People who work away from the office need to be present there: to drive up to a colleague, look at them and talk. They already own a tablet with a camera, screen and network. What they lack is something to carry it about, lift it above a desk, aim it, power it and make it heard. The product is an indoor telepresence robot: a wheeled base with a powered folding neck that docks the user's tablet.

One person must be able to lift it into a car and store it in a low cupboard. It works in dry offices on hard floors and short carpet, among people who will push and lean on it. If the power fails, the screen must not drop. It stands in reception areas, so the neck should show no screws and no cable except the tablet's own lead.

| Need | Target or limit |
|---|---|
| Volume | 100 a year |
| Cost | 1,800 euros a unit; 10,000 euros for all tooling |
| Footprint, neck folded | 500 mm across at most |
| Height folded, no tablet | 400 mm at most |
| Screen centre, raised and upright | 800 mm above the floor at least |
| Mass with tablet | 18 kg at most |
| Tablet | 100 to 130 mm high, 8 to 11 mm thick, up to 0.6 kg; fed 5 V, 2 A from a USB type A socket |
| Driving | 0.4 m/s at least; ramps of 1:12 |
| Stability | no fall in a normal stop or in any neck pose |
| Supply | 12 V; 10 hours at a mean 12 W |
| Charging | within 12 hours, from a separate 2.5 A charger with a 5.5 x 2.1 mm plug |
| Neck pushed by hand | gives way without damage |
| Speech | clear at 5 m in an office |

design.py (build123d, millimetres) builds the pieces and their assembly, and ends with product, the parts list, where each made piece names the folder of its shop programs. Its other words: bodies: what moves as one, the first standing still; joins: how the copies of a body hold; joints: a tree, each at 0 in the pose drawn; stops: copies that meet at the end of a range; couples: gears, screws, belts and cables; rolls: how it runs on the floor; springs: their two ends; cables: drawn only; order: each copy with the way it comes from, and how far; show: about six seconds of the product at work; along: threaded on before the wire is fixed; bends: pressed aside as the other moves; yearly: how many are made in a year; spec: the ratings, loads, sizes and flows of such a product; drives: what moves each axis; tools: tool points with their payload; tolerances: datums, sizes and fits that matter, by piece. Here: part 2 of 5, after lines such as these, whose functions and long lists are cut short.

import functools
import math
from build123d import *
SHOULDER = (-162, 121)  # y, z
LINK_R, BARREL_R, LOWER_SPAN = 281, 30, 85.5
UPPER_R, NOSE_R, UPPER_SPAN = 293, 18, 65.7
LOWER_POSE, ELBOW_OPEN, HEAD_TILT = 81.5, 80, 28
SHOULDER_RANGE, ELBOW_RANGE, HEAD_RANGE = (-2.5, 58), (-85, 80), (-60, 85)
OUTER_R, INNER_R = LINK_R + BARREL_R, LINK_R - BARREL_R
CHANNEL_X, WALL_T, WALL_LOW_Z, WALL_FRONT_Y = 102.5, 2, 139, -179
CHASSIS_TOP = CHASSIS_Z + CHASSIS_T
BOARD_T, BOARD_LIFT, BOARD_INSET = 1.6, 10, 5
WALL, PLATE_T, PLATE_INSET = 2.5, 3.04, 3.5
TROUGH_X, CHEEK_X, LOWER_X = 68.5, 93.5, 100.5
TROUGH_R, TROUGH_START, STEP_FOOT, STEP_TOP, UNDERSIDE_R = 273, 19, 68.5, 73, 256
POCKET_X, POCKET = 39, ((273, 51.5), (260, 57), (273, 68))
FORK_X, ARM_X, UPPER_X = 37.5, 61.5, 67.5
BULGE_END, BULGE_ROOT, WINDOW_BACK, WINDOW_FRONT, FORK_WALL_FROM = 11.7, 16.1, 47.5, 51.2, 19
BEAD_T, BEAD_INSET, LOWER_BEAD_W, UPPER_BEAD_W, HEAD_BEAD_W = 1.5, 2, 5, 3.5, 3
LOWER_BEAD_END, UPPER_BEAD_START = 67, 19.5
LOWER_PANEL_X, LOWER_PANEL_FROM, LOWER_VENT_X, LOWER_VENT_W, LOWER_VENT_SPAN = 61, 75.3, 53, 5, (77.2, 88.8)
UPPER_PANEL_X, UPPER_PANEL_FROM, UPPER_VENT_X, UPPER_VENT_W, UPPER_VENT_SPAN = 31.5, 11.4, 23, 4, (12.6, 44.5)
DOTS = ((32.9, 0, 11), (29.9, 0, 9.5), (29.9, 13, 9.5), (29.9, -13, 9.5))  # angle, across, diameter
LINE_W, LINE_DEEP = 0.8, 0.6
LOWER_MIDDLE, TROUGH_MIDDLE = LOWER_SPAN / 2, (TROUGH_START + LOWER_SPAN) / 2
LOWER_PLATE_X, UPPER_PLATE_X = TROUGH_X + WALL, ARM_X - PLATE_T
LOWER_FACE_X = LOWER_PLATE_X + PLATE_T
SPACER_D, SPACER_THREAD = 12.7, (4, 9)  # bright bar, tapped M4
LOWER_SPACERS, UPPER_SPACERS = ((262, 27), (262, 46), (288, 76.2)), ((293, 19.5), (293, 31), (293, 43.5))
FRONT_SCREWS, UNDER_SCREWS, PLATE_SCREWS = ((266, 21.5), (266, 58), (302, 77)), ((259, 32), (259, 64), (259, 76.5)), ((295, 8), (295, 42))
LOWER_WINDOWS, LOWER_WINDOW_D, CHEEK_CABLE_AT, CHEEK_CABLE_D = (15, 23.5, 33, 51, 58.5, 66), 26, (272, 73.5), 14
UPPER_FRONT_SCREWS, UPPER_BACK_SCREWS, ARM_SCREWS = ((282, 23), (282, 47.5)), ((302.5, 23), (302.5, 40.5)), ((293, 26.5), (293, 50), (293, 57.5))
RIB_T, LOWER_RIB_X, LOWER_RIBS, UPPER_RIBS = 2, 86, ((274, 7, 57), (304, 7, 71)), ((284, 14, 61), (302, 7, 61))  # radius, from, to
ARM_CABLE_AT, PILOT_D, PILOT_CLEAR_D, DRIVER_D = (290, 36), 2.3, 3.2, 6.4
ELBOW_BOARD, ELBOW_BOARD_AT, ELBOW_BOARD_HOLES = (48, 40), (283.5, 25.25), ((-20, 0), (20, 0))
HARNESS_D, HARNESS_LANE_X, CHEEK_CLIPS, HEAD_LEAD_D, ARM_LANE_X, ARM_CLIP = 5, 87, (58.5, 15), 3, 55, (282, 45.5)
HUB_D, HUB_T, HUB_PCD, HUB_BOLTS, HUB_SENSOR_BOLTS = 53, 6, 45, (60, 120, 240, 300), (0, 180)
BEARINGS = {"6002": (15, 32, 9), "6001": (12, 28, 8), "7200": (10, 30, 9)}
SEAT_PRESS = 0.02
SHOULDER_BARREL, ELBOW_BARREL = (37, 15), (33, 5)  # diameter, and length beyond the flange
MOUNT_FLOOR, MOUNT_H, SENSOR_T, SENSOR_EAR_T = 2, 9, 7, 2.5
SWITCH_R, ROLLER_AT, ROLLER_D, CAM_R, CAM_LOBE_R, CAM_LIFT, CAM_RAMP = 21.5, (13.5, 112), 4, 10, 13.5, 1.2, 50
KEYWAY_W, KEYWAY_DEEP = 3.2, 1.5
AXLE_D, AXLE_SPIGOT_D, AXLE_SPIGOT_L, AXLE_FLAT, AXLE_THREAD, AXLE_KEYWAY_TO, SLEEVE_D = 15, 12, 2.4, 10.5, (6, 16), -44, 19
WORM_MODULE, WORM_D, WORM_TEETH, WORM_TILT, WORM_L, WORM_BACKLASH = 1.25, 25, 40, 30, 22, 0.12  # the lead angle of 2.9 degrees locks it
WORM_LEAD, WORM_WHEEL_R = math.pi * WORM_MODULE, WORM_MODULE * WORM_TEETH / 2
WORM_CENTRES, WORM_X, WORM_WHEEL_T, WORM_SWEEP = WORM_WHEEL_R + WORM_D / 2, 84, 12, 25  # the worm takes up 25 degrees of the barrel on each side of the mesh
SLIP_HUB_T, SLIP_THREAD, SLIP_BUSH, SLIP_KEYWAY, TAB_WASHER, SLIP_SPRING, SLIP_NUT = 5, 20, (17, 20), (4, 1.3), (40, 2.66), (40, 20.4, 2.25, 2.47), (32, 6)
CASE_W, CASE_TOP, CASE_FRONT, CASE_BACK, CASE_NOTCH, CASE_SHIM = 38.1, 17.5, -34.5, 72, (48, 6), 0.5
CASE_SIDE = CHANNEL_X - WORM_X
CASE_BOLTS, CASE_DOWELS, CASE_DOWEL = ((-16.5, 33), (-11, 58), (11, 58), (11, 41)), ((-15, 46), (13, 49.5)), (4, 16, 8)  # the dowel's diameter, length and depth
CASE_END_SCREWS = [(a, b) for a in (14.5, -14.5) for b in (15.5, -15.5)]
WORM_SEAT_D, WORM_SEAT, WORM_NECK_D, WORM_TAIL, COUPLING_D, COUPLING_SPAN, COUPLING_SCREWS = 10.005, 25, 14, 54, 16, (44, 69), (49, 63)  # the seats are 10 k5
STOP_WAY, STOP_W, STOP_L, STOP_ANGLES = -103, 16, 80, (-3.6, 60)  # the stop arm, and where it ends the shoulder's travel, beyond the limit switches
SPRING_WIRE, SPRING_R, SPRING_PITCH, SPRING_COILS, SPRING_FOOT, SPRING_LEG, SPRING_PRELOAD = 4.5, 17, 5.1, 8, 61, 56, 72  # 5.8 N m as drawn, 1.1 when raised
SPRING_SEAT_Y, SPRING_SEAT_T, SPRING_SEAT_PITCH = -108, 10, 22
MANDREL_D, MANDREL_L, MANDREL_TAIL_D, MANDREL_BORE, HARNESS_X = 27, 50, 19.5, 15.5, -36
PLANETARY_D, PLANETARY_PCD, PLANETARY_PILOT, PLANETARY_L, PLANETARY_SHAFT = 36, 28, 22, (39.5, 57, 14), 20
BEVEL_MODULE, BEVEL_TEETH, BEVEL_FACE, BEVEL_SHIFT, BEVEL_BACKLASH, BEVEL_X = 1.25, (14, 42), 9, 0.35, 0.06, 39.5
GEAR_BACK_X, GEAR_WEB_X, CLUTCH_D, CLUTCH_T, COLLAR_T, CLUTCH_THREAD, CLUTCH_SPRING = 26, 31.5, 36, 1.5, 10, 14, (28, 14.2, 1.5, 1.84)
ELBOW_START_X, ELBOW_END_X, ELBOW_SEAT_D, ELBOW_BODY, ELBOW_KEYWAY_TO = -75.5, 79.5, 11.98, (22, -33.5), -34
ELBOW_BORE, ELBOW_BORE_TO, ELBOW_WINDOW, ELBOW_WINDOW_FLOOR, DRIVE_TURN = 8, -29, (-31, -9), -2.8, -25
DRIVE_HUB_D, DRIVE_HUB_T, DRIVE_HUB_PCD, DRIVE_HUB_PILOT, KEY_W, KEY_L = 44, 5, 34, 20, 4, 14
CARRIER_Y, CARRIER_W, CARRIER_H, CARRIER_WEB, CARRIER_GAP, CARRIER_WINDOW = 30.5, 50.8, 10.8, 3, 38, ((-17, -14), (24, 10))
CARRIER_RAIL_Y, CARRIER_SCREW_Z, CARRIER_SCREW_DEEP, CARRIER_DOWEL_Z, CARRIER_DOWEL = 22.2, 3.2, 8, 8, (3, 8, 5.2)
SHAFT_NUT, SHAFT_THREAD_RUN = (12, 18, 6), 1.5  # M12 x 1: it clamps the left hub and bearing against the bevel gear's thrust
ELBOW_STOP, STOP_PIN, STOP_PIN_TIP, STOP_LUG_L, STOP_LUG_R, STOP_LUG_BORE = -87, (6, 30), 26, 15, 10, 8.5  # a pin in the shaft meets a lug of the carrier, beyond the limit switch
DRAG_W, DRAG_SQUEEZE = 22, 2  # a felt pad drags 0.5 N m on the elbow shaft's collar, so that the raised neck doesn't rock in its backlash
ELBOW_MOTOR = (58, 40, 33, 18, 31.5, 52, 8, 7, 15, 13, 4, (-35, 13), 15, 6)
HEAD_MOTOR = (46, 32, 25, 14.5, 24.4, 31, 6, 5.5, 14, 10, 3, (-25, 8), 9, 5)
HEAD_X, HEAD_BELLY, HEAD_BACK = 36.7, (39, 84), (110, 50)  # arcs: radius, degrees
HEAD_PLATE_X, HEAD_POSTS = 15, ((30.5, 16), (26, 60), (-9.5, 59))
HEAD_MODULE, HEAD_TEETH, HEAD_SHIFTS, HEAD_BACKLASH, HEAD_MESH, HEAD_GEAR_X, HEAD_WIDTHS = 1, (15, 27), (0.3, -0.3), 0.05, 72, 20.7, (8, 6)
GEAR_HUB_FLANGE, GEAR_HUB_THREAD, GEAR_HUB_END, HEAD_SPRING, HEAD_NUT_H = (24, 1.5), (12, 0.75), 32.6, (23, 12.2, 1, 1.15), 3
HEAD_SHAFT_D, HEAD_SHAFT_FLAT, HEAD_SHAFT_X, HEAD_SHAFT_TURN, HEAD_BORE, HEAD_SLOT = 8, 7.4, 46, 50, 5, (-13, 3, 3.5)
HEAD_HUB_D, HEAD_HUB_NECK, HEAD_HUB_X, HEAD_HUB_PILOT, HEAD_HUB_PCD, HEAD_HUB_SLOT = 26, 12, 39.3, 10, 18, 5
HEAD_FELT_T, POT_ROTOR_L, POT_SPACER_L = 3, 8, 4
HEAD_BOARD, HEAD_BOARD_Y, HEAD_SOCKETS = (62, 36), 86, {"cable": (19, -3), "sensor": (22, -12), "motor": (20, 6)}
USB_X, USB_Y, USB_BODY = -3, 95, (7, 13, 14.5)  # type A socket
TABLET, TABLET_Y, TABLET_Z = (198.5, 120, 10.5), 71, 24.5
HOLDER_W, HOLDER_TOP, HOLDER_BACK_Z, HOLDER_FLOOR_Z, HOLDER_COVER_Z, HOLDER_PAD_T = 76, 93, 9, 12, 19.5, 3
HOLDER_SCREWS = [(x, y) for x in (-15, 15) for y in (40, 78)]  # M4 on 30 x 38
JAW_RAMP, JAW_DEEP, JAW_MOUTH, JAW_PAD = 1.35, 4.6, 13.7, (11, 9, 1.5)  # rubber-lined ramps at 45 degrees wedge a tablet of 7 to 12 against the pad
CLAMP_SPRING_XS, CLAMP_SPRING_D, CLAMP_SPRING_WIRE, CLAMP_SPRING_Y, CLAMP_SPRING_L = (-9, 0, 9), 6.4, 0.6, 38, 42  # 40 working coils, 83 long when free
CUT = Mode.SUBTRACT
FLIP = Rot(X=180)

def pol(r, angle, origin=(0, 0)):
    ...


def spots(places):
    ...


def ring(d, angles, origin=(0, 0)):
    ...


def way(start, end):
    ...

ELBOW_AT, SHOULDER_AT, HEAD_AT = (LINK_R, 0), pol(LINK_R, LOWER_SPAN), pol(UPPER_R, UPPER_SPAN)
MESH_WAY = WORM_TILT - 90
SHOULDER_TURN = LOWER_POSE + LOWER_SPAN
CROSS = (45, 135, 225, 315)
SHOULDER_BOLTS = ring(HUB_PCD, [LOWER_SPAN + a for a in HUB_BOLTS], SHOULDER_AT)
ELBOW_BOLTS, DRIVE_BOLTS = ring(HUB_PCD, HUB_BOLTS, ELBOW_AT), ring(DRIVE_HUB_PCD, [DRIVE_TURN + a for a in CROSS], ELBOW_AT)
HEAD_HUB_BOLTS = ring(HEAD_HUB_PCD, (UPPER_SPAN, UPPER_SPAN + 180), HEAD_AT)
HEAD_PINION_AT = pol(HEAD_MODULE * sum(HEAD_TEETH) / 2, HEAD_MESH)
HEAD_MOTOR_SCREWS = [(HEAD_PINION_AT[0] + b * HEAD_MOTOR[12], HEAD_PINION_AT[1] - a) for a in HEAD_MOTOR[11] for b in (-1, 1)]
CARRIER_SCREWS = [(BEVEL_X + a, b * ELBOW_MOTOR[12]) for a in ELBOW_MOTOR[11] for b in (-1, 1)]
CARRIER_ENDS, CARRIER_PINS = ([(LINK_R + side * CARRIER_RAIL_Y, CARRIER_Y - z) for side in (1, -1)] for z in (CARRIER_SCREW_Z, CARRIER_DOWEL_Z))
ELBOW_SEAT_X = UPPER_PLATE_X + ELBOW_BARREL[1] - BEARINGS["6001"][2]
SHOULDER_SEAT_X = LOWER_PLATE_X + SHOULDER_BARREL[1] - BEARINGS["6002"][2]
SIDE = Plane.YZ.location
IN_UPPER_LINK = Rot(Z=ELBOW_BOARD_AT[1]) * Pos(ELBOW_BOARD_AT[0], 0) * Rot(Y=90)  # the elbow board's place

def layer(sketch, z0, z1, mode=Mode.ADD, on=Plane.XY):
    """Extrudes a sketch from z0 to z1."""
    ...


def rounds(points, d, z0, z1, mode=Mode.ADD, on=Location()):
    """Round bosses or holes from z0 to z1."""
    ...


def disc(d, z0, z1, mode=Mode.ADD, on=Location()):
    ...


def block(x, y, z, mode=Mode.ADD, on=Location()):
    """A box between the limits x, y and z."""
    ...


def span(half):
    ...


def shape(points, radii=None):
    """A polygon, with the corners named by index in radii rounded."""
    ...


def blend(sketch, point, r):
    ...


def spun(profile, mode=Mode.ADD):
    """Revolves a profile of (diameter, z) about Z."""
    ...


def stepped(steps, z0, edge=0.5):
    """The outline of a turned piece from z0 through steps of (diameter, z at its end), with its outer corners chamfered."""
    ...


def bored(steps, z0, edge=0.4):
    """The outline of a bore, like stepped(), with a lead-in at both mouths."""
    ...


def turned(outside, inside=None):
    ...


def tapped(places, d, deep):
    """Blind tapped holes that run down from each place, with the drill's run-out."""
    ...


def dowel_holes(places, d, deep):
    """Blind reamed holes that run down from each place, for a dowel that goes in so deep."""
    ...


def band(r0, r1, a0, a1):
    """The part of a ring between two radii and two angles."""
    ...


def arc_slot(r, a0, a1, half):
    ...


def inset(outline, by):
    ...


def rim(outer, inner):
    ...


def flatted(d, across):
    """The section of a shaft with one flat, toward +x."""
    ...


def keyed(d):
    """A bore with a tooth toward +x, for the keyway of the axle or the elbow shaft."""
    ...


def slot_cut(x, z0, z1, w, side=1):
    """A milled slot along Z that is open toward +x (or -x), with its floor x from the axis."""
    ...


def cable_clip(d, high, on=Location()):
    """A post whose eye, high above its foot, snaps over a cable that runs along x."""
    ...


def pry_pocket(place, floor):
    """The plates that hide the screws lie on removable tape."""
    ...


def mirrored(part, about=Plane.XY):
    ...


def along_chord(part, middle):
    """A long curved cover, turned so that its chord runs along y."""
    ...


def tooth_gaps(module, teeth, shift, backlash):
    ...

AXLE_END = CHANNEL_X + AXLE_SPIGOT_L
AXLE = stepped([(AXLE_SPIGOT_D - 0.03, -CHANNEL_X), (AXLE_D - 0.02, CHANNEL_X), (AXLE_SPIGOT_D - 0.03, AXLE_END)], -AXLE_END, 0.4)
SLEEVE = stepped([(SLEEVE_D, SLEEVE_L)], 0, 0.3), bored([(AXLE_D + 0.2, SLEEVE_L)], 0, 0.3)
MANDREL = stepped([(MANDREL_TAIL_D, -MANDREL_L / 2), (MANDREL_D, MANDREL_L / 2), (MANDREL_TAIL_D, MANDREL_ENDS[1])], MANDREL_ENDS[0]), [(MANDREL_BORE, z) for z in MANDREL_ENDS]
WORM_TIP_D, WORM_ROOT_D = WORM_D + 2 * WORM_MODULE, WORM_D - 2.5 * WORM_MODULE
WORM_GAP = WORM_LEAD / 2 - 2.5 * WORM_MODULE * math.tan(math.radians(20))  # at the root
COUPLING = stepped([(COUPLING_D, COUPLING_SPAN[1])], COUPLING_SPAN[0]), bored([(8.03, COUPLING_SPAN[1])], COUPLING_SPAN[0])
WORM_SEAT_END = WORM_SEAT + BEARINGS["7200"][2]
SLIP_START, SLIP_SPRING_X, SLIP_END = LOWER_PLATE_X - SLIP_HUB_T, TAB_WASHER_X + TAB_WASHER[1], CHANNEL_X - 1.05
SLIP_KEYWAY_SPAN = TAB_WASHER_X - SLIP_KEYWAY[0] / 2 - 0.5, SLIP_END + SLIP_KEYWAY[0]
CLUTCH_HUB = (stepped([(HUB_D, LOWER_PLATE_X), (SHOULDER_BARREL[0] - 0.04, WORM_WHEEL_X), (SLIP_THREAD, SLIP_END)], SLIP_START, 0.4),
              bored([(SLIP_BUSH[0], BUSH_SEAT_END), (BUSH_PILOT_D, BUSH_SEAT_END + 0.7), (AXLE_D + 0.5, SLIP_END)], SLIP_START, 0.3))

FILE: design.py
def worm_blank(stock=0):
    """The worm's outline, with stock on the seats that are ground."""
    seat = WORM_SEAT_D + 2 * stock
    return stepped([(seat, -WORM_SEAT), (WORM_NECK_D, -WORM_L / 2), (WORM_TIP_D, WORM_L / 2), (WORM_NECK_D, WORM_SEAT), (seat, WORM_SEAT_END), (8, WORM_TAIL)], -WORM_SEAT_END, 0.4)


def make_axle():
    with BuildPart() as axle:
        turned(AXLE)
        tapped([Pos(Z=AXLE_END), Pos(Z=-AXLE_END) * FLIP], *AXLE_THREAD)
        slot_cut(AXLE_D / 2 - KEYWAY_DEEP, -AXLE_END - 4, AXLE_KEYWAY_TO, KEYWAY_W)
        block((AXLE_FLAT - AXLE_SPIGOT_D / 2, AXLE_D), span(AXLE_D), (-AXLE_END, -CHANNEL_X), CUT)
    return axle.part


def make_axle_sleeve():
    with BuildPart() as sleeve:
        turned(*SLEEVE)
    return sleeve.part


def make_spring_mandrel():
    with BuildPart() as mandrel:
        turned(*MANDREL)
    return mandrel.part


def make_worm():
    deep = 2.25 * WORM_MODULE + 0.3
    wide = WORM_GAP / 2 + deep * math.tan(math.radians(20))
    section = shape([(WORM_ROOT_D / 2, -WORM_GAP / 2), (WORM_ROOT_D / 2 + deep, -wide), (WORM_ROOT_D / 2 + deep, wide), (WORM_ROOT_D / 2, WORM_GAP / 2)])
    with BuildPart() as groove:
        with BuildLine() as helix:
            Helix(WORM_LEAD, WORM_LEAD, WORM_D / 2)
        sweep(section.moved(Plane.XZ.location), helix.line, is_frenet=True)
    turns = math.ceil((WORM_L / 2 + wide) / WORM_LEAD)
    with BuildPart() as worm:
        turned(worm_blank())
        for k in range(-turns, turns):
            add(groove.part.moved(Pos(Z=k * WORM_LEAD)), mode=CUT)
        block((3, 5), span(4), (COUPLING_SPAN[0], WORM_TAIL), CUT)
    return worm.part


def make_coupling():
    with BuildPart() as coupling:
        turned(*COUPLING)
        rounds([(0, z) for z in COUPLING_SCREWS], 4, 0, COUPLING_D, CUT, SIDE)
    return coupling.part


def make_clutch_hub():
    with BuildPart() as hub:
        turned(*CLUTCH_HUB)
        rounds(ring(HUB_PCD, HUB_BOLTS), 4, SLIP_START, LOWER_PLATE_X, CUT)
        for side in (1, -1):
            slot_cut(SLIP_THREAD / 2 - SLIP_KEYWAY[1], *SLIP_KEYWAY_SPAN, SLIP_KEYWAY[0], side)
    return hub.part


def make_tab_washer():
    wide, deep = SLIP_KEYWAY
    with BuildPart() as washer:
        with BuildSketch():
            Circle(TAB_WASHER[0] / 2)
            Circle(SLIP_THREAD / 2 + 0.15, mode=CUT)
            with PolarLocations(SLIP_THREAD / 2 - deep + 0.15 + 2, 2):
                Rectangle(4, wide - 0.2)
        extrude(amount=TAB_WASHER[1])
    return washer.part


STOP_BOLTS = ring(HUB_PCD, [SHOULDER_TURN + a - STOP_WAY + 90 for a in HUB_BOLTS])


def make_stop_arm():
    with BuildPart() as arm:
        with BuildSketch() as outline:
            Circle(HUB_D / 2)
            with Locations((0, STOP_L / 2)):
                RectangleRounded(STOP_W, STOP_L, 2)
            for side in (1, -1):
                blend(outline, (side * STOP_W / 2, HUB_D / 2), 2)
            Circle(SHOULDER_BARREL[0] / 2 + 0.05, mode=CUT)
            with Locations(*STOP_BOLTS):
                Circle(2.15, mode=CUT)
        extrude(amount=PLATE_T)
    return arm.part


CASE_X, CASE_Y = (CASE_TOP - CASE_W, CASE_TOP), (CASE_SIDE - CASE_W, CASE_SIDE)
CASE_SEAT_D, CASE_NECK_D, CASE_KEY_D, CASE_BOLT_DEEP, CASE_END_DEEP = BEARINGS["7200"][1] + 0.02, 20, 5, 9, 6  # the bearings slide in, and a shim under the cap takes their play


def make_worm_case():
    """Between the sealed bearings, its bore is a trough that is packed with worm gear grease."""
    with BuildPart() as case:
        block(CASE_X, CASE_Y, (CASE_FRONT, CASE_BACK))
        spun([(0, CASE_FRONT), (CASE_SEAT_D + 1, CASE_FRONT), (CASE_SEAT_D, CASE_FRONT + 0.5), (CASE_SEAT_D, WORM_SEAT_END), (CASE_NECK_D, WORM_SEAT_END), (CASE_NECK_D, CASE_BACK), (0, CASE_BACK)], CUT)
        block((CASE_NOTCH[1], CASE_TOP), CASE_Y, span(CASE_NOTCH[0] / 2), CUT)
        rounds([(0, z) for z in COUPLING_SCREWS], CASE_KEY_D, 0, CASE_TOP, CUT, SIDE)
        tapped([Pos(x, CASE_SIDE, z) * Rot(X=-90) for x, z in CASE_BOLTS], 4, CASE_BOLT_DEEP)
        dowel_holes([Pos(x, CASE_SIDE, z) * Rot(X=-90) for x, z in CASE_DOWELS], CASE_DOWEL[0] + 0.01, CASE_DOWEL[2])
        tapped([Pos(x, y, CASE_BACK) for x, y in CASE_END_SCREWS] + [Pos(x, y, CASE_FRONT) * FLIP for x, y in CASE_END_SCREWS], 3, CASE_END_DEEP)
    return case.part


def case_end(bore=0):
    with BuildSketch() as plate:
        with Locations((0, -0.5)):
            RectangleRounded(CASE_W, CASE_W - 0.5, 3)
        if bore:
            Circle(bore / 2, mode=CUT)
        with Locations(*CASE_END_SCREWS):
            Circle(1.7, mode=CUT)
    return plate.sketch


def make_worm_cap():
    with BuildPart() as cap:
        layer(case_end(), 0, PLATE_T)
    return cap.part


def make_motor_plate():
    with BuildPart() as plate:
        layer(case_end(PLANETARY_PILOT + 0.3), 0, PLATE_T)
        with Locations(*[Pos(x, y) * FLIP for x, y in ring(PLANETARY_PCD, CROSS)]):
            CounterSinkHole(1.7, 3.4, PLATE_T, 90)
    return plate.part


def spring_wound():
    """How far the coil winds, from its level foot under the axle to the leg that bears on a spacer."""
    spacer = pol(*LOWER_SPACERS[2])
    heading = LOWER_POSE + way(SHOULDER_AT, spacer) - math.degrees(math.asin((SPRING_R + (SPRING_WIRE + SPACER_D) / 2) / math.dist(SHOULDER_AT, spacer)))
    return 360 * SPRING_COILS + 180 - heading


def spring_line():
    wound = spring_wound()
    height = SPRING_PITCH * wound / 360
    start, end = (0, -SPRING_R, -height / 2), (*pol(SPRING_R, -90 - wound), height / 2)
    return (SPRING_FOOT, *start[1:]), start, end, (*pol(SPRING_LEG, -180 - wound, end), end[2])


SPRING_FOOT_X = spring_line()[0][2]
SEAT_SCREWS = [(SPRING_FOOT_X + side * SPRING_SEAT_PITCH / 2, SPRING_SEAT_Y) for side in (1, -1)]


def make_spring_seat():
    """The spring's foot lies in its slot, and presses down with 110 N at most."""
    floor, slot, foot = SHOULDER[1] - SPRING_R - SPRING_WIRE / 2 - CHASSIS_TOP, SPRING_WIRE / 2 + 0.3, SPRING_SEAT_PITCH / 2 + 5
    right = [(foot, 0), (foot, 14), (slot + 5, floor), (slot + 5, floor + 9), (slot + 3, floor + 9), (slot, floor + 5), (slot, floor)]
    with BuildPart() as seat:
        layer(shape(right + [(-x, z) for x, z in right[::-1]]), *span(SPRING_SEAT_T / 2), on=Plane.XZ)
        rounds([(side * SPRING_SEAT_PITCH / 2, 0) for side in (1, -1)], 3.1, 0, 22, CUT)
    return seat.part


def make_shoulder_spring():
    toe, start, end, tip = spring_line()
    with BuildPart() as spring:
        turned([(2 * SPRING_R + SPRING_WIRE, start[2] - SPRING_WIRE / 2), (2 * SPRING_R + SPRING_WIRE, end[2] + SPRING_WIRE / 2)],
               [(2 * SPRING_R - SPRING_WIRE, start[2] - SPRING_WIRE / 2), (2 * SPRING_R - SPRING_WIRE, end[2] + SPRING_WIRE / 2)])  # the coils
        for root, far in ((start, toe), (end, tip)):
            disc(SPRING_WIRE - 0.02, 0, math.dist(root, far), on=Plane(root, z_dir=Vector(far) - Vector(root)).location)
    return spring.part


# Hubs and sensor mounts of shoulder and elbow


def hub_profile(barrel, bearing):
    (d, length), (_, seat, width) = barrel, BEARINGS[bearing]
    return stepped([(HUB_D, 0), (d - 0.04, length)], -HUB_T), bored([(seat - 3, length - width), (seat - SEAT_PRESS, length)], -HUB_T)


SHOULDER_HUB, ELBOW_HUB = hub_profile(SHOULDER_BARREL, "6002"), hub_profile(ELBOW_BARREL, "6001")


def bearing_hub(profile):
    with BuildPart() as hub:
        turned(*profile)
        rounds(ring(HUB_PCD, HUB_BOLTS + HUB_SENSOR_BOLTS), 4, -HUB_T, 0, CUT)
    return hub.part


def make_shoulder_hub():
    return bearing_hub(SHOULDER_HUB)


def make_elbow_hub():
    return bearing_hub(ELBOW_HUB)


SWITCH_TAG, SWITCH_PEGS = 5.08, [(x, side * SWITCH_R) for x in (-3.25, 3.25) for side in (1, -1)]


def make_sensor_mount():
    with BuildPart() as mount:
        disc(HUB_D, 0, MOUNT_FLOOR)
        rounds(ring(HUB_PCD, HUB_SENSOR_BOLTS), 7.8, 0, MOUNT_H)
        rounds(SWITCH_PEGS, 1.6, 0, MOUNT_H - 1.5)
        disc(2 * CAM_R + 2, 0, MOUNT_H, CUT)
        rounds(ring(HUB_PCD, HUB_SENSOR_BOLTS), 4.4, 0, MOUNT_H, CUT)
        rounds(ring(HUB_PCD, HUB_BOLTS), 5, 0, MOUNT_FLOOR, CUT)  # room for the tips of the hub's screws
    return mount.part


def limit_cam(travel, sleeve):
    """At each end of the joint's travel, a ramp of its lobe has lifted a switch's roller by CAM_LIFT."""
    ends = travel[1] - ROLLER_AT[1], travel[0] + ROLLER_AT[1]
    with BuildPart() as cam:
        layer(band(CAM_R - 1, CAM_LOBE_R, *ends), MOUNT_FLOOR + 0.5, MOUNT_H - 0.5)
        for angle, side in zip(ends, (1, -1)):
            block((-ROLLER_D / 2, 6), span(6), (0, MOUNT_H), CUT, Pos(*pol(ROLLER_AT[0] + CAM_LIFT, angle)) * Rot(Z=angle - side * CAM_RAMP))
        disc(2 * CAM_R - 1, 0.1 - sleeve, MOUNT_H - 0.1)
        layer(keyed(AXLE_D + 0.3), -sleeve, MOUNT_H, CUT)
    return cam.part


def make_shoulder_cam():
    return limit_cam(SHOULDER_RANGE, SHOULDER_SEAT_X - LOWER_PLATE_X + HUB_T)


def make_elbow_cam():
    return limit_cam([a - DRIVE_TURN - ELBOW_OPEN for a in ELBOW_RANGE], ELBOW_SEAT_X - UPPER_PLATE_X + HUB_T)


# Lower link


def lower_outline(by=0):
    return arc_slot(LINK_R, 0, LOWER_SPAN, BARREL_R - by)


def lower_bead(by=0):
    return arc_slot(LINK_R, 0, LOWER_BEAD_END, BARREL_R - BEAD_INSET - by)


@functools.cache
def trough_outline():
    middle, nose = (TROUGH_R + INNER_R) / 2, (TROUGH_R - INNER_R) / 2
    with BuildSketch() as trough:
        with BuildLine():
            CenterArc((0, 0), INNER_R, TROUGH_START, LOWER_SPAN - TROUGH_START)
            CenterArc(pol(middle, TROUGH_START), nose, TROUGH_START + 180, 180)
            CenterArc((0, 0), TROUGH_R, TROUGH_START, STEP_FOOT - TROUGH_START)
            Line(pol(TROUGH_R, STEP_FOOT), pol(OUTER_R, STEP_TOP))
            CenterArc((0, 0), OUTER_R, STEP_TOP, LOWER_SPAN - STEP_TOP)
            CenterArc(SHOULDER_AT, BARREL_R, LOWER_SPAN, 180)
        make_face()
        blend(trough, pol(TROUGH_R, STEP_FOOT), 5)
        blend(trough, pol(OUTER_R, STEP_TOP), 6)
    return trough.sketch


def pocket_outline(grow=0):
    (r0, a0), (r1, a1), (r2, a2) = POCKET
    with BuildSketch() as pocket:
        with BuildLine():
            RadiusArc(pol(r0, a0), pol(r1, a1), 30)
            RadiusArc(pol(r1, a1), pol(r2, a2), 160)
            Polyline(pol(r2, a2), pol(r2 + 12, a2), pol(r0 + 12, a0 - 1), pol(r0, a0))
        make_face()
        if grow:
            offset(amount=grow)
    return pocket.sketch


def about_shoulder(r0, r1, a0, a1):
    """A piece of ring round the shoulder, between angles from the horizontal as drawn."""
    return band(r0, r1, a0 - LOWER_POSE, a1 - LOWER_POSE).moved(Pos(*SHOULDER_AT))


def worm_lane():
    return about_shoulder(20, 35, MESH_WAY - STOP_ANGLES[1] - WORM_SWEEP, MESH_WAY - STOP_ANGLES[0] + WORM_SWEEP)


def screw_bosses(places, half, wall_r):
    """A boss at each end of a cover for each place, tied to the wall at wall_r."""
    for side in (1, -1):
        rounds(spots(places), 7, side * (half - 12), side * half)
        for (r, angle), wall in zip(places, wall_r):
            block((r, wall), span(2.5), (side * (half - 12), side * half), on=Rot(Z=angle))
        rounds(spots(places), PILOT_D, side * (half - 10), side * half, CUT)


def lower_middle(mode):
    """The tube between the cheeks: its underside, or all the rest."""
    layer(rim(trough_outline(), inset(trough_outline(), WALL)), *span(TROUGH_X))
    layer(about_shoulder(20, 35, -110, -25), HARNESS_X - 6.5, HARNESS_X + 4, CUT)  # for the harness
    layer(about_shoulder(20, 35, -118, -24), SPRING_FOOT_X - 3.5, SPRING_FOOT_X + 3.5, CUT)  # for the spring's foot
    disc(2 * UNDERSIDE_R, *span(TROUGH_X + 1), mode)


def lower_skin(deep0, deep1, start, end=LOWER_SPAN + 14):
    """The lower link's face between two depths, from one angle to another."""
    with BuildSketch() as skin:
        add(rim(lower_outline(deep0), lower_outline(deep1)))
        add(band(LINK_R + 5, OUTER_R + 5, start, end), mode=Mode.INTERSECT)
    return skin.sketch


def make_lower_front_cover():
    with BuildPart() as tub:
        layer(pocket_outline(WALL), *span(POCKET_X + WALL))
        layer(inset(trough_outline(), 1), *span(TROUGH_X), Mode.INTERSECT)
    with BuildPart() as cover:
        lower_middle(CUT)
        add(tub.part)
        layer(pocket_outline(), *span(POCKET_X), CUT)
        screw_bosses(FRONT_SCREWS, TROUGH_X, (TROUGH_R - 1, TROUGH_R - 1, OUTER_R - 1))
        layer(lower_skin(-1, LINE_DEEP, LOWER_PANEL_FROM, LOWER_PANEL_FROM + LINE_W / 5), *span(LOWER_PANEL_X), CUT)
        for side in (1, -1):
            for line in (lower_skin(-1, LINE_DEEP, LOWER_PANEL_FROM), about_shoulder(BARREL_R - LINE_DEEP, 35, -170, 0)):
                layer(line, side * LOWER_PANEL_X - LINE_W / 2, side * LOWER_PANEL_X + LINE_W / 2, CUT)
            layer(lower_skin(-1, WALL + 1, *LOWER_VENT_SPAN), side * LOWER_VENT_X - LOWER_VENT_W / 2, side * LOWER_VENT_X + LOWER_VENT_W / 2, CUT)
    return along_chord(cover.part, TROUGH_MIDDLE)


def make_lower_underside():
    with BuildPart() as cover:
        lower_middle(Mode.INTERSECT)
        screw_bosses(UNDER_SCREWS, TROUGH_X, [INNER_R + 1] * 3)
    return along_chord(cover.part, TROUGH_MIDDLE)


def make_lower_vent_insert():
    start, end = LOWER_VENT_SPAN
    with BuildPart() as insert:
        layer(lower_skin(WALL, WALL + 0.9, start - 0.6, end + 0.3), *span(LOWER_VENT_W / 2 + 1))
        layer(lower_skin(0.6, WALL + 0.5, start + 0.08, end - 0.08), *span(LOWER_VENT_W / 2 - 0.2))
    return insert.part


def cheek(drive):
    with BuildPart() as tray:
        layer(lower_outline(), TROUGH_X, CHEEK_X)
        chamfer(tray.faces().sort_by(Axis.Z)[-1].edges(), 0.4)
        layer(lower_outline(WALL), LOWER_PLATE_X, CHEEK_X, CUT)
        for points, d in (([SHOULDER_AT], HUB_D + 0.6), ([ELBOW_AT], DRIVE_HUB_D + 0.6), (spots(LOWER_SPACERS), SPACER_D + 0.4), (spots(FRONT_SCREWS + UNDER_SCREWS), PILOT_CLEAR_D)):
            rounds(points, d, TROUGH_X, LOWER_PLATE_X, CUT)
        rounds(spots(PLATE_SCREWS), 4, TROUGH_X + 1, LOWER_PLATE_X, CUT)
        if drive:
            layer(worm_lane(), LOWER_PLATE_X, CHEEK_X, CUT)  # its front end peeps over the lip
        else:
            layer(about_shoulder(20, 35, STOP_WAY - 21, STOP_WAY + 21), LOWER_PLATE_X + WALL, CHEEK_X, CUT)  # for the stop arm
            rounds([pol(*CHEEK_CABLE_AT)], CHEEK_CABLE_D - 0.5, LOWER_PLATE_X, LOWER_FACE_X + 1)  # a collar keeps the harness off the plate
            rounds([pol(*CHEEK_CABLE_AT)], CHEEK_CABLE_D - 4, TROUGH_X, LOWER_FACE_X + 1, CUT)
            for angle in CHEEK_CLIPS:
                cable_clip(HARNESS_D, HARNESS_LANE_X - LOWER_PLATE_X, Pos(*pol(LINK_R, angle), LOWER_PLATE_X) * Rot(Z=angle + 90))
    return along_chord(tray.part, LOWER_MIDDLE)


def make_left_cheek():
    return cheek(drive=True)


def make_right_cheek():
    return mirrored(cheek(drive=False))


POST_FLOOR = 2.5


def lower_cover(drive):
    posts, floor = spots(FRONT_SCREWS[:2] + UNDER_SCREWS[:2] + PLATE_SCREWS), LOWER_X - BEAD_T
    with BuildPart() as cover:
        layer(lower_outline(), CHEEK_X, LOWER_X)
        fillet(cover.faces().sort_by(Axis.Z)[-1].edges(), 1)
        layer(lower_outline(WALL), CHEEK_X, floor - WALL, CUT)
        layer(lower_bead(), floor, LOWER_X, CUT)
        for r, start, end in LOWER_RIBS:
            layer(arc_slot(r, start, end, RIB_T / 2), LOWER_RIB_X, floor)
        rounds(posts, 9.5, LOWER_FACE_X, floor)
        rounds(posts, 6.6, LOWER_FACE_X + POST_FLOOR, floor, CUT)
        rounds(posts, 3.6, LOWER_FACE_X, floor, CUT)  # ISO 273 coarse
        pry_pocket(pol(LINK_R + BARREL_R - BEAD_INSET - LOWER_BEAD_W, 25), floor)
        rounds([SHOULDER_AT], (SLIP_NUT[0] if drive else SLEEVE_D) + 2, CHEEK_X, LOWER_X, CUT)
        if drive:
            layer(worm_lane(), CHEEK_X, floor - WALL, CUT)
    return along_chord(cover.part, LOWER_MIDDLE)


def make_left_lower_cover():
    return lower_cover(drive=True)


def make_right_lower_cover():
    return mirrored(lower_cover(drive=False))


def bead(outline, width):
    """The rubber bead that frames a screw cover."""
    with BuildPart() as strip:
        layer(rim(outline(0.1), outline(width)), 0, BEAD_T)
    return strip.part


def screw_cover(outline, width, hole=0):
    with BuildPart() as plate:
        layer(outline(width + 0.1), 0, BEAD_T)
        if hole:
            disc(hole, 0, BEAD_T, CUT)
    return plate.part


def make_lower_bead():
    return bead(lower_bead, LOWER_BEAD_W)


def make_lower_screw_cover():
    return screw_cover(lower_bead, LOWER_BEAD_W)


def make_lower_plate():
    with BuildPart() as plate:
        layer(lower_outline(PLATE_INSET), 0, PLATE_T)
        for points, d in (([SHOULDER_AT], SHOULDER_BARREL[0] + 0.1), ([ELBOW_AT], DRIVE_HUB_PILOT + 0.1), (SHOULDER_BOLTS + DRIVE_BOLTS + spots(LOWER_SPACERS), 4.5),
                          (spots(FRONT_SCREWS + UNDER_SCREWS), PILOT_CLEAR_D), (spots(PLATE_SCREWS), 3), ([pol(*CHEEK_CABLE_AT)], CHEEK_CABLE_D),
                          ([pol(LINK_R + 6, a) for a in LOWER_WINDOWS], LOWER_WINDOW_D)):
            rounds(points, d, 0, PLATE_T, CUT)
    return plate.part


def spacer_profile(half):
    return stepped([(SPACER_D, half)], -half)


def cross_spacer(half):
    with BuildPart() as spacer:
        turned(spacer_profile(half))
        tapped([Pos(Z=half), Pos(Z=-half) * FLIP], *SPACER_THREAD)
    return spacer.part


def make_lower_spacer():
    return cross_spacer(LOWER_PLATE_X)


def make_upper_spacer():
    return cross_spacer(UPPER_PLATE_X)


# Elbow drive

COLLAR_X, ELBOW_TIP_X = GEAR_BACK_X - CLUTCH_T, ELBOW_END_X + SHAFT_NUT[2] + SHAFT_THREAD_RUN
ELBOW_SHAFT = stepped([(ELBOW_SEAT_D, -ELBOW_SEAT_X), (AXLE_D - 0.02, ELBOW_BODY[1]), (ELBOW_BODY[0], COLLAR_X - COLLAR_T), (CLUTCH_D, COLLAR_X), (CLUTCH_THREAD, ELBOW_SEAT_X),
                       (ELBOW_SEAT_D, ELBOW_TIP_X)], ELBOW_START_X, 0.4)
DRIVE_NOSE_X = UPPER_PLATE_X + ELBOW_BARREL[1]
DRIVE_HUB = (stepped([(17.5, LOWER_PLATE_X - DRIVE_HUB_T), (DRIVE_HUB_D, LOWER_PLATE_X), (DRIVE_HUB_PILOT, ELBOW_END_X)], DRIVE_NOSE_X, 0.3), bored([(12, ELBOW_END_X)], DRIVE_NOSE_X, 0.3))
KEY_X, KEY_FLOOR, KEYWAY_TOP = ELBOW_END_X - 1 - KEY_L, 3.5, 7.8  # DIN 6885, 4 x 4 on a 12 shaft
STOP_PIN_X, STOP_PIN_WAY = CARRIER_SCREWS[0][0], 90 + ELBOW_STOP - ELBOW_OPEN - DRIVE_TURN
ON_STOP_PIN = Pos(Z=STOP_PIN_X) * Rot(Z=STOP_PIN_WAY) * Rot(Y=90)


def make_elbow_shaft():
    with BuildPart() as shaft:
        turned(ELBOW_SHAFT)
        spun([(0, ELBOW_START_X), (ELBOW_BORE, ELBOW_START_X), (ELBOW_BORE, ELBOW_BORE_TO), (0, ELBOW_BORE_TO + 0.3 * ELBOW_BORE)], CUT)
        block((ELBOW_WINDOW_FLOOR, CLUTCH_D), span(CLUTCH_D), ELBOW_WINDOW, CUT)  # the harness swings through half a turn here, and only twists
        slot_cut(AXLE_D / 2 - KEYWAY_DEEP, -ELBOW_SEAT_X - 3, ELBOW_KEYWAY_TO, KEYWAY_W)
        slot_cut(KEY_FLOOR, KEY_X, KEY_X + KEY_L, KEY_W)
        disc(STOP_PIN[0] - SEAT_PRESS, *span(ELBOW_BODY[0]), CUT, ON_STOP_PIN)
    return shaft.part


def make_drive_hub():
    with BuildPart() as hub:
        turned(*DRIVE_HUB)
        rounds(ring(DRIVE_HUB_PCD, CROSS), 4, LOWER_PLATE_X - DRIVE_HUB_T, LOWER_PLATE_X, CUT)
        block((0, KEYWAY_TOP), span(KEY_W / 2), (DRIVE_NOSE_X, ELBOW_END_X), CUT)
    return hub.part


def make_friction_disc():
    with BuildPart() as lining:
        disc(CLUTCH_D, 0, CLUTCH_T)
        disc(CLUTCH_THREAD + 0.4, 0, CLUTCH_T, CUT)
    return lining.part


def carrier_channel(end):
    """The room between the carrier's rails, out to end on both sides. The stop lug stands into it from the front rail."""
    rail, face = CARRIER_GAP / 2, STOP_PIN[0] / 2
    left, right = STOP_PIN_X + STOP_LUG_L / 2, STOP_PIN_X - STOP_LUG_L / 2
    return shape([(-end, -rail), (end, -rail), (end, rail), (left, rail), (left, face), (right, face), (right, rail), (-end, rail)], {3: STOP_LUG_R, 6: STOP_LUG_R})


def make_motor_carrier():
    """A channel between the upper plates. The motor's boss fits its web, and dowels at the left end set the bevel mesh."""
    (x, y), window = CARRIER_WINDOW
    ends = {1: Pos(UPPER_PLATE_X, 0) * Rot(Y=90), -1: Pos(-UPPER_PLATE_X, 0) * Rot(Y=-90)}
    with BuildPart() as carrier:
        block(span(UPPER_PLATE_X), span(CARRIER_W / 2), (0, CARRIER_H))
        layer(carrier_channel(UPPER_PLATE_X), CARRIER_WEB, CARRIER_H, CUT)
        rounds([CARRIER_SCREWS[1]], STOP_LUG_BORE, CARRIER_WEB, CARRIER_H, CUT)
        rounds([(BEVEL_X, 0)], ELBOW_MOTOR[9] + 0.02, 0, CARRIER_WEB, CUT)
        rounds(CARRIER_SCREWS, 4.5, 0, CARRIER_WEB, CUT)
        with BuildSketch():
            with Locations((x, y)):
                SlotOverall(*window)  # for the harness
        extrude(amount=CARRIER_WEB, mode=CUT)
        tapped([Pos(0, side * CARRIER_RAIL_Y, CARRIER_SCREW_Z) * end for side in (1, -1) for end in ends.values()], 3, CARRIER_SCREW_DEEP)
        dowel_holes([Pos(0, side * CARRIER_RAIL_Y, CARRIER_DOWEL_Z) * ends[1] for side in (1, -1)], CARRIER_DOWEL[0] - SEAT_PRESS, CARRIER_DOWEL[2])
    return carrier.part


def make_drag_pad():
    seat = CARRIER_Y - CARRIER_WEB
    with BuildPart() as pad:
        with BuildSketch():
            add(shape([(-DRAG_W / 2, seat), (DRAG_W / 2, seat), (DRAG_W / 2, 0), (-DRAG_W / 2, 0)]))
            with Locations((0, -DRAG_SQUEEZE)):
                Circle(CLUTCH_D / 2, mode=CUT)
        extrude(amount=COLLAR_T)
    return pad.part

# Upper link


@functools.cache
def upper_outline():
    thin = UPPER_R - NOSE_R
    with BuildSketch() as link:
        with BuildLine():
            CenterArc((0, 0), OUTER_R, 0, UPPER_SPAN)
            CenterArc(HEAD_AT, NOSE_R, UPPER_SPAN, 180)
            CenterArc((0, 0), thin, BULGE_ROOT, UPPER_SPAN - BULGE_ROOT)
            Line(pol(thin, BULGE_ROOT), pol(INNER_R, BULGE_END))
            CenterArc((0, 0), INNER_R, 0, BULGE_END)
            CenterArc(ELBOW_AT, BARREL_R, 180, 180)
        make_face()
        blend(link, pol(thin, BULGE_ROOT), 16)
        blend(link, pol(INNER_R, BULGE_END), 16)
    return link.sketch


@functools.cache
def upper_middle_outline():
    front, back = Vector(pol(UPPER_R - NOSE_R, WINDOW_FRONT)), Vector(pol(OUTER_R, WINDOW_BACK))
    edge = [(p.X, p.Y) for p in (front + (front - back) * 0.3, back + (back - front) * 0.3)]
    with BuildSketch() as middle:
        add(upper_outline())
        add(shape([*edge, pol(OUTER_R + 40, UPPER_SPAN + 8), pol(INNER_R, UPPER_SPAN + 8)]), mode=CUT)
    return middle.sketch


def upper_bead(by=0):
    return arc_slot(UPPER_R, UPPER_BEAD_START, UPPER_SPAN, NOSE_R - BEAD_INSET + 0.5 - by)


def upper_middle(mode):
    """The tube between the fork arms: its back, or all the rest. The seams lie under the barrel and in the window."""
    layer(rim(upper_middle_outline(), inset(upper_middle_outline(), WALL)), *span(FORK_X))
    with BuildSketch(mode=Mode.PRIVATE) as back:
        add(band(OUTER_R - WALL - 1, OUTER_R + 5, 0, UPPER_SPAN))
        add(band(LINK_R - 12, OUTER_R + 5, -10, 0))
    layer(back.sketch, *span(FORK_X + 1), mode)


def make_upper_front_cover():
    with BuildPart() as cover:
        upper_middle(CUT)
        screw_bosses(UPPER_FRONT_SCREWS, FORK_X, [UPPER_R - NOSE_R + 1] * 2)
        rounds(ELBOW_BOARD_HOLES, 7, -7, 0, on=IN_UPPER_LINK)
        rounds(ELBOW_BOARD_HOLES, PILOT_D, -6, 0, CUT, IN_UPPER_LINK)
    return cover.part


def make_upper_back_cover():
    """It comes off the finished robot by four screws, and opens the elbow's clutch and the neck's plugs."""
    with BuildPart() as cover:
        upper_middle(Mode.INTERSECT)
        screw_bosses(UPPER_BACK_SCREWS, FORK_X, [OUTER_R - 1] * 2)
        layer(band(OUTER_R - LINE_DEEP, OUTER_R + 1, UPPER_PANEL_FROM, UPPER_PANEL_FROM + LINE_W / 5), *span(UPPER_PANEL_X), CUT)
        for side in (1, -1):
            layer(band(OUTER_R - LINE_DEEP, OUTER_R + 1, UPPER_PANEL_FROM, WINDOW_BACK + 1), side * UPPER_PANEL_X - LINE_W / 2, side * UPPER_PANEL_X + LINE_W / 2, CUT)
            layer(band(OUTER_R - WALL, OUTER_R + 1, *UPPER_VENT_SPAN), side * UPPER_VENT_X - UPPER_VENT_W / 2, side * UPPER_VENT_X + UPPER_VENT_W / 2, CUT)
        for angle, across, d in DOTS:
            rounds([(0, across)], d, OUTER_R - 5, OUTER_R + 1, CUT, Rot(Z=angle) * SIDE)
    return cover.part


def make_upper_vent_insert():
    (start, end), under = UPPER_VENT_SPAN, OUTER_R - WALL
    with BuildPart() as insert:
        layer(band(under - 1.2, under, DOTS[1][0] - 2, DOTS[0][0] + 2), *span(UPPER_VENT_X))
        for side in (1, -1):
            layer(band(under - 1.2, under, start - 0.1, end + 0.6), side * (UPPER_VENT_X - 6), side * (UPPER_VENT_X + UPPER_VENT_W / 2 + 0.2))
            layer(band(under - 1, OUTER_R - 0.6, start + 0.15, end - 0.15), side * (UPPER_VENT_X - UPPER_VENT_W / 2 + 0.2), side * (UPPER_VENT_X + UPPER_VENT_W / 2 - 0.2))
        for angle, across, d in DOTS:
            rounds([(0, across)], d - 0.8, under - 1, OUTER_R - 1, on=Rot(Z=angle) * SIDE)
    return insert.part


@functools.cache
def make_left_fork_arm():
    room, wall = inset(upper_outline(), WALL), FORK_X + WALL
    with BuildSketch() as foot:
        add(room)
        add(band(INNER_R - 9, OUTER_R + 9, FORK_WALL_FROM + 2, UPPER_SPAN + 9), mode=CUT)
    with BuildPart() as arm:
        layer(upper_outline(), FORK_X, ARM_X)
        chamfer(arm.faces().filter_by(Plane.XY).edges(), 0.4)
        layer(room, wall, ARM_X, CUT)
        layer(foot.sketch, FORK_X, wall, CUT)
        rounds(spots(ARM_SCREWS), 7, wall, UPPER_PLATE_X)
        rounds(spots(ARM_SCREWS), PILOT_D, UPPER_PLATE_X - 11, UPPER_PLATE_X, CUT)
        cable_clip(HEAD_LEAD_D, ARM_LANE_X - wall, Pos(*pol(*ARM_CLIP), wall) * Rot(Z=ARM_CLIP[1] + 90))
        for points, d in (([HEAD_AT], HEAD_HUB_D + 0.6), (spots(UPPER_SPACERS), SPACER_D + 0.4), (spots(UPPER_FRONT_SCREWS + UPPER_BACK_SCREWS), PILOT_CLEAR_D), ([pol(*ARM_CABLE_AT)], 16)):
            rounds(points, d, FORK_X, wall, CUT)
    return arm.part


def make_right_fork_arm():
    return mirrored(make_left_fork_arm())


ARM_SCREW_X = ARM_X + 1.8


@functools.cache
def make_left_upper_cover():
    floor = UPPER_X - BEAD_T
    with BuildPart() as cover:
        layer(upper_outline(), ARM_X, UPPER_X)
        fillet(cover.faces().sort_by(Axis.Z)[-1].edges(), 0.8)
        layer(inset(upper_outline(), WALL), ARM_X, floor - 2, CUT)
        layer(upper_bead(), floor, UPPER_X, CUT)
        for r, start, end in UPPER_RIBS:
            layer(arc_slot(r, start, end, RIB_T / 2), ARM_X + 0.2, floor)
        rounds(spots(ARM_SCREWS), 10, ARM_X, floor)
        rounds(spots(ARM_SCREWS), 6.2, ARM_SCREW_X, floor, CUT)
        rounds(spots(ARM_SCREWS), PILOT_CLEAR_D, ARM_X, floor, CUT)
        rounds([ELBOW_AT], DRIVE_HUB_D + 2, ARM_X, UPPER_X, CUT)
        rounds(spots(UPPER_BACK_SCREWS), DRIVER_D, ARM_X, floor, CUT)  # the back cover's screws go in through these
        pry_pocket(pol(UPPER_R - NOSE_R + BEAD_INSET + UPPER_BEAD_W + 1, 36), floor)
    return cover.part


def make_right_upper_cover():
    return mirrored(make_left_upper_cover())


def make_upper_bead():
    return bead(upper_bead, UPPER_BEAD_W)


def make_upper_screw_cover():
    return screw_cover(upper_bead, UPPER_BEAD_W)


def make_upper_plate():
    with BuildPart() as plate:
        with BuildSketch():
            add(inset(upper_outline(), PLATE_INSET))
            for points, d in (([ELBOW_AT], ELBOW_BARREL[0] + 0.1), ([HEAD_AT], HEAD_HUB_PILOT + 0.1), (ELBOW_BOLTS + spots(UPPER_SPACERS), 4.5), (HEAD_HUB_BOLTS + CARRIER_ENDS, 3.4),
                              (CARRIER_PINS, CARRIER_DOWEL[0] + 0.02), (spots(ARM_SCREWS), PILOT_CLEAR_D), (spots([(UPPER_R, 37), (UPPER_R, 53.8)]), 16)):
                with Locations(*points):
                    Circle(d / 2, mode=CUT)
            with Locations(*[Pos(*pol(r + 5, angle)) * Rot(Z=angle) for r, angle in UPPER_BACK_SCREWS]):
                SlotCenterToCenter(10, DRIVER_D, mode=CUT)
            with Locations((LINK_R - 2, CARRIER_Y + ELBOW_MOTOR[2] / 2)):
                RectangleRounded(32, 16, 5, mode=CUT)  # for the motor's tags
        extrude(amount=PLATE_T)
    return plate.part


# Head

BUSH_D, BUSH_L, BUSH_FLANGE_T = 10, 5.5, 1
HEAD_FACE_X = HEAD_PLATE_X + PLATE_T
HEAD_SHAFT = stepped([(HEAD_SHAFT_D - 0.04, HEAD_SHAFT_X)], -HEAD_SHAFT_X, 0.3)
HEAD_BORE_TO, HEAD_SET_X, HEAD_HUB_END = -6.5, HEAD_HUB_X + 4, UPPER_PLATE_X + 2.5
HEAD_BLANKS = [stepped([(HEAD_MODULE * (teeth + 2 + 2 * shift), wide)], 0, 0.3) for teeth, shift, wide in zip(HEAD_TEETH, HEAD_SHIFTS, HEAD_WIDTHS)]
PINION_BORE, GEAR_HUB_BORE = (HEAD_MOTOR[6] + 0.03, HEAD_MOTOR[7] + 0.03), (HEAD_SHAFT_D, HEAD_SHAFT_FLAT + 0.05)  # both slide on, with retaining compound
# The gear is squeezed on its hub with 1200 N, and slips at 2.8 N m when the screen is forced by hand.
HEAD_GEAR_BORE, HEAD_GEAR_SEAT = bored([(GEAR_HUB_THREAD[0] + 0.03, HEAD_WIDTHS[1])], 0, 0.2), HEAD_GEAR_X + GEAR_HUB_FLANGE[1]
HEAD_SPRING_X = HEAD_GEAR_SEAT + HEAD_WIDTHS[1]
GEAR_HUB = stepped([(GEAR_HUB_FLANGE[0], HEAD_GEAR_SEAT), (GEAR_HUB_THREAD[0], GEAR_HUB_END)], HEAD_GEAR_X, 0.2)
HEAD_CONTACT = HEAD_MESH - HEAD_TILT - (LOWER_POSE - ELBOW_OPEN + UPPER_SPAN + 180 + HEAD_SHAFT_TURN)  # on the gear
HEAD_PINION_TURN = HEAD_MESH + 180 + (HEAD_CONTACT * HEAD_TEETH[1] + 180) / HEAD_TEETH[0]
HEAD_NECK_X = HEAD_GEAR_X + POT_ROTOR_L + POT_SPACER_L + 0.05
HEAD_HUB = (stepped([(HEAD_HUB_NECK, HEAD_HUB_X), (HEAD_HUB_D, UPPER_PLATE_X), (HEAD_HUB_PILOT, HEAD_HUB_END)], HEAD_NECK_X, 0.3),
            bored([(HEAD_SHAFT_D, HEAD_HUB_END)], HEAD_NECK_X, 0.2))


def make_head_shaft():
    with BuildPart() as shaft:
        turned(HEAD_SHAFT)
        spun([(0, -HEAD_SHAFT_X), (HEAD_BORE, -HEAD_SHAFT_X), (HEAD_BORE, HEAD_BORE_TO), (0, HEAD_BORE_TO + 0.3 * HEAD_BORE)], CUT)
        for side in (1, -1):
            block((HEAD_SHAFT_FLAT - HEAD_SHAFT_D / 2, HEAD_SHAFT_D), span(HEAD_SHAFT_D), (side * HEAD_GEAR_X, side * HEAD_SHAFT_X), CUT)
        slot_cut(-1, *HEAD_SLOT)
    return shaft.part


def make_head_hub():
    with BuildPart() as hub:
        turned(*HEAD_HUB)
        tapped([Pos(x, y, UPPER_PLATE_X) for x, y in ring(HEAD_HUB_PCD, (0, 180))], 3, 7)
        rounds([(0, HEAD_SET_X)], 4, 0, HEAD_HUB_D, CUT, Rot(Z=HEAD_SHAFT_TURN) * SIDE)
        block(span(HEAD_HUB_SLOT / 2), span(HEAD_HUB_D), (HEAD_SHAFT_X + 1, HEAD_HUB_END), CUT)  # lets the harness out
    return hub.part


def head_wheel(k, bore=None):
    with BuildPart() as wheel:
        turned(HEAD_BLANKS[k], bore)
        layer(tooth_gaps(HEAD_MODULE, HEAD_TEETH[k], HEAD_SHIFTS[k], HEAD_BACKLASH), 0, HEAD_WIDTHS[k], CUT)
        if not bore:
            layer(flatted(*PINION_BORE), 0, HEAD_WIDTHS[k], CUT)
    return wheel.part


def make_head_pinion():
    return head_wheel(0)


def make_head_gear():
    return head_wheel(1, HEAD_GEAR_BORE)


def make_gear_hub():
    with BuildPart() as hub:
        turned(GEAR_HUB)
        layer(flatted(*GEAR_HUB_BORE), HEAD_GEAR_X, GEAR_HUB_END, CUT)
    return hub.part


def make_head_felt():  # the pair drags 0.25 N m, so that the screen doesn't nod in its backlash
    with BuildPart() as felt:
        disc(HEAD_HUB_D, -HEAD_FELT_T, 0)
        disc(HEAD_HUB_NECK + 1, -HEAD_FELT_T, 0, CUT)
    return felt.part


def make_head_plate():
    with BuildPart() as plate:
        with BuildSketch():
            add(shape([(-9.5, -10), (17, -10), (35, 12), (35, 30), (30.5, 66), (-14.5, 66), (-14.5, 50), (-9.5, 46)], {0: 8, 1: 15, 2: 8, 3: 40, 4: 5, 5: 5, 6: 3, 7: 3}))
            for points, d in (([(0, 0)], BUSH_D), ([HEAD_PINION_AT], HEAD_MOTOR[9] + 0.4), (HEAD_MOTOR_SCREWS + list(HEAD_POSTS), 3.4)):
                with Locations(*points):
                    Circle(d / 2, mode=CUT)
        extrude(amount=PLATE_T)
    return plate.part


def head_outline(by=0):
    """Nose, belly, back and crown are tangent arcs; the face is flat."""
    (belly_r, belly), (back_r, back) = HEAD_BELLY, HEAD_BACK
    belly_at = (0, belly_r - NOSE_R)
    back_at = pol(belly_r - back_r, belly - 90, belly_at)
    turn = belly + back - 90
    crown_r = (pol(back_r, turn, back_at)[0] + NOSE_R) / (1 + math.cos(math.radians(turn)))
    crown_at = pol(back_r - crown_r, turn, back_at)
    with BuildSketch() as head:
        with BuildLine():
            CenterArc((0, 0), NOSE_R - by, 180, 90)
            CenterArc(belly_at, belly_r - by, -90, belly)
            CenterArc(back_at, back_r - by, belly - 90, back)
            CenterArc(crown_at, crown_r - by, turn, 180 - turn)
            Line((by - NOSE_R, crown_at[1]), (by - NOSE_R, 0))
        make_face()
    return head.sketch


def head_bead(by=0):
    return head_outline(BEAD_INSET + by)


HEAD_SCREW_X = HEAD_FACE_X + 3
ON_FACE = Pos(-NOSE_R, 0) * Rot(Y=-90)
IN_HEAD = Pos(USB_X - USB_BODY[0] / 2 - BOARD_T, HEAD_BOARD_Y) * Rot(Y=90)  # the head board's place


@functools.cache
def make_left_head_shell():
    floor, (thick, long, wide), across, along = HEAD_X - BEAD_T, USB_BODY, HEAD_BOARD[0] / 2, HEAD_BOARD[1] / 2
    inserts = [(x, y) for x, y in HOLDER_SCREWS if x > 0]
    with BuildPart() as shell:
        layer(head_outline(), 0, HEAD_X)
        fillet(shell.faces().sort_by(Axis.Z)[-1].edges(), 0.8)
        chamfer(shell.faces().sort_by(Axis.Z)[0].edges(), 0.3)
        layer(head_outline(WALL), 0, floor - 2, CUT)
        layer(head_bead(), floor, HEAD_X, CUT)
        rounds(HEAD_POSTS, 9, HEAD_FACE_X, floor)
        rounds(HEAD_POSTS, 6.2, HEAD_SCREW_X, floor, CUT)
        rounds(HEAD_POSTS, 3.4, HEAD_PLATE_X, floor, CUT)
        pry_pocket((BEAD_INSET + HEAD_BEAD_W + 1.5 - NOSE_R, 40), floor)
        disc(HEAD_HUB_NECK + 1, floor - 3, HEAD_X, CUT)
        rounds(inserts, 10, -7.8, -1, on=ON_FACE)
        rounds(inserts, 5, -8, 0, CUT, ON_FACE)
        block((USB_X - thick / 2, USB_X + thick / 2 + 2), (HEAD_BOARD_Y + along + 0.3, USB_Y + long), (0, wide / 2 + 2))
        block((-floor, 2.5 - across), (-along - 2, along + 2), (-2, BOARD_T + 2), on=IN_HEAD)  # the board's edge lies in a slot
        block((-across - 0.2, 0), span(along + 0.2), (-0.15, BOARD_T + 0.15), CUT, IN_HEAD)
        block((USB_X - thick / 2, USB_X + thick / 2), (USB_Y, USB_Y + long), (0, wide / 2), CUT)
        block((USB_X - 2.8, USB_X + 2.8), (USB_Y, USB_Y + long + 5), (0, 6.4), CUT)
    return shell.part


def make_right_head_shell():
    return mirrored(make_left_head_shell())


def make_head_bead():
    return bead(head_bead, HEAD_BEAD_W)


def make_head_screw_cover():
    return screw_cover(head_bead, HEAD_BEAD_W, HEAD_HUB_NECK + 1)


# Tablet clamp

TABLET_LOW, TABLET_HIGH, TABLET_FACE = TABLET_Y - TABLET[1] / 2, TABLET_Y + TABLET[1] / 2, TABLET_Z + TABLET[2]
FINGER_FACE, LUG_Y, STOP_X, STOP_Y, LUG_L = TABLET_FACE + 5.5, CLAMP_SPRING_Y + CLAMP_SPRING_L, 22, 60, 6
HOLDER_PAD_Z = TABLET_Z - HOLDER_PAD_T


def jaw_room(side):
    """What is hollow in the lower jaw (side -1) or the upper, in side view."""
    edge, mouth = TABLET_Y + side * TABLET[1] / 2, TABLET_Z + JAW_MOUTH
    points = [(0, HOLDER_COVER_Z), (JAW_DEEP, TABLET_Z - 0.5), (JAW_DEEP, TABLET_FACE + JAW_RAMP - JAW_DEEP), (TABLET_FACE + JAW_RAMP - mouth, mouth), (-20, mouth), (-20, HOLDER_COVER_Z)]
    return shape([(edge + side * y, z) for y, z in points])


def make_jaw_pad():
    with BuildPart() as pad:
        with BuildSketch():
            RectangleRounded(*JAW_PAD[:2], 1)
        extrude(amount=JAW_PAD[2])
    return pad.part
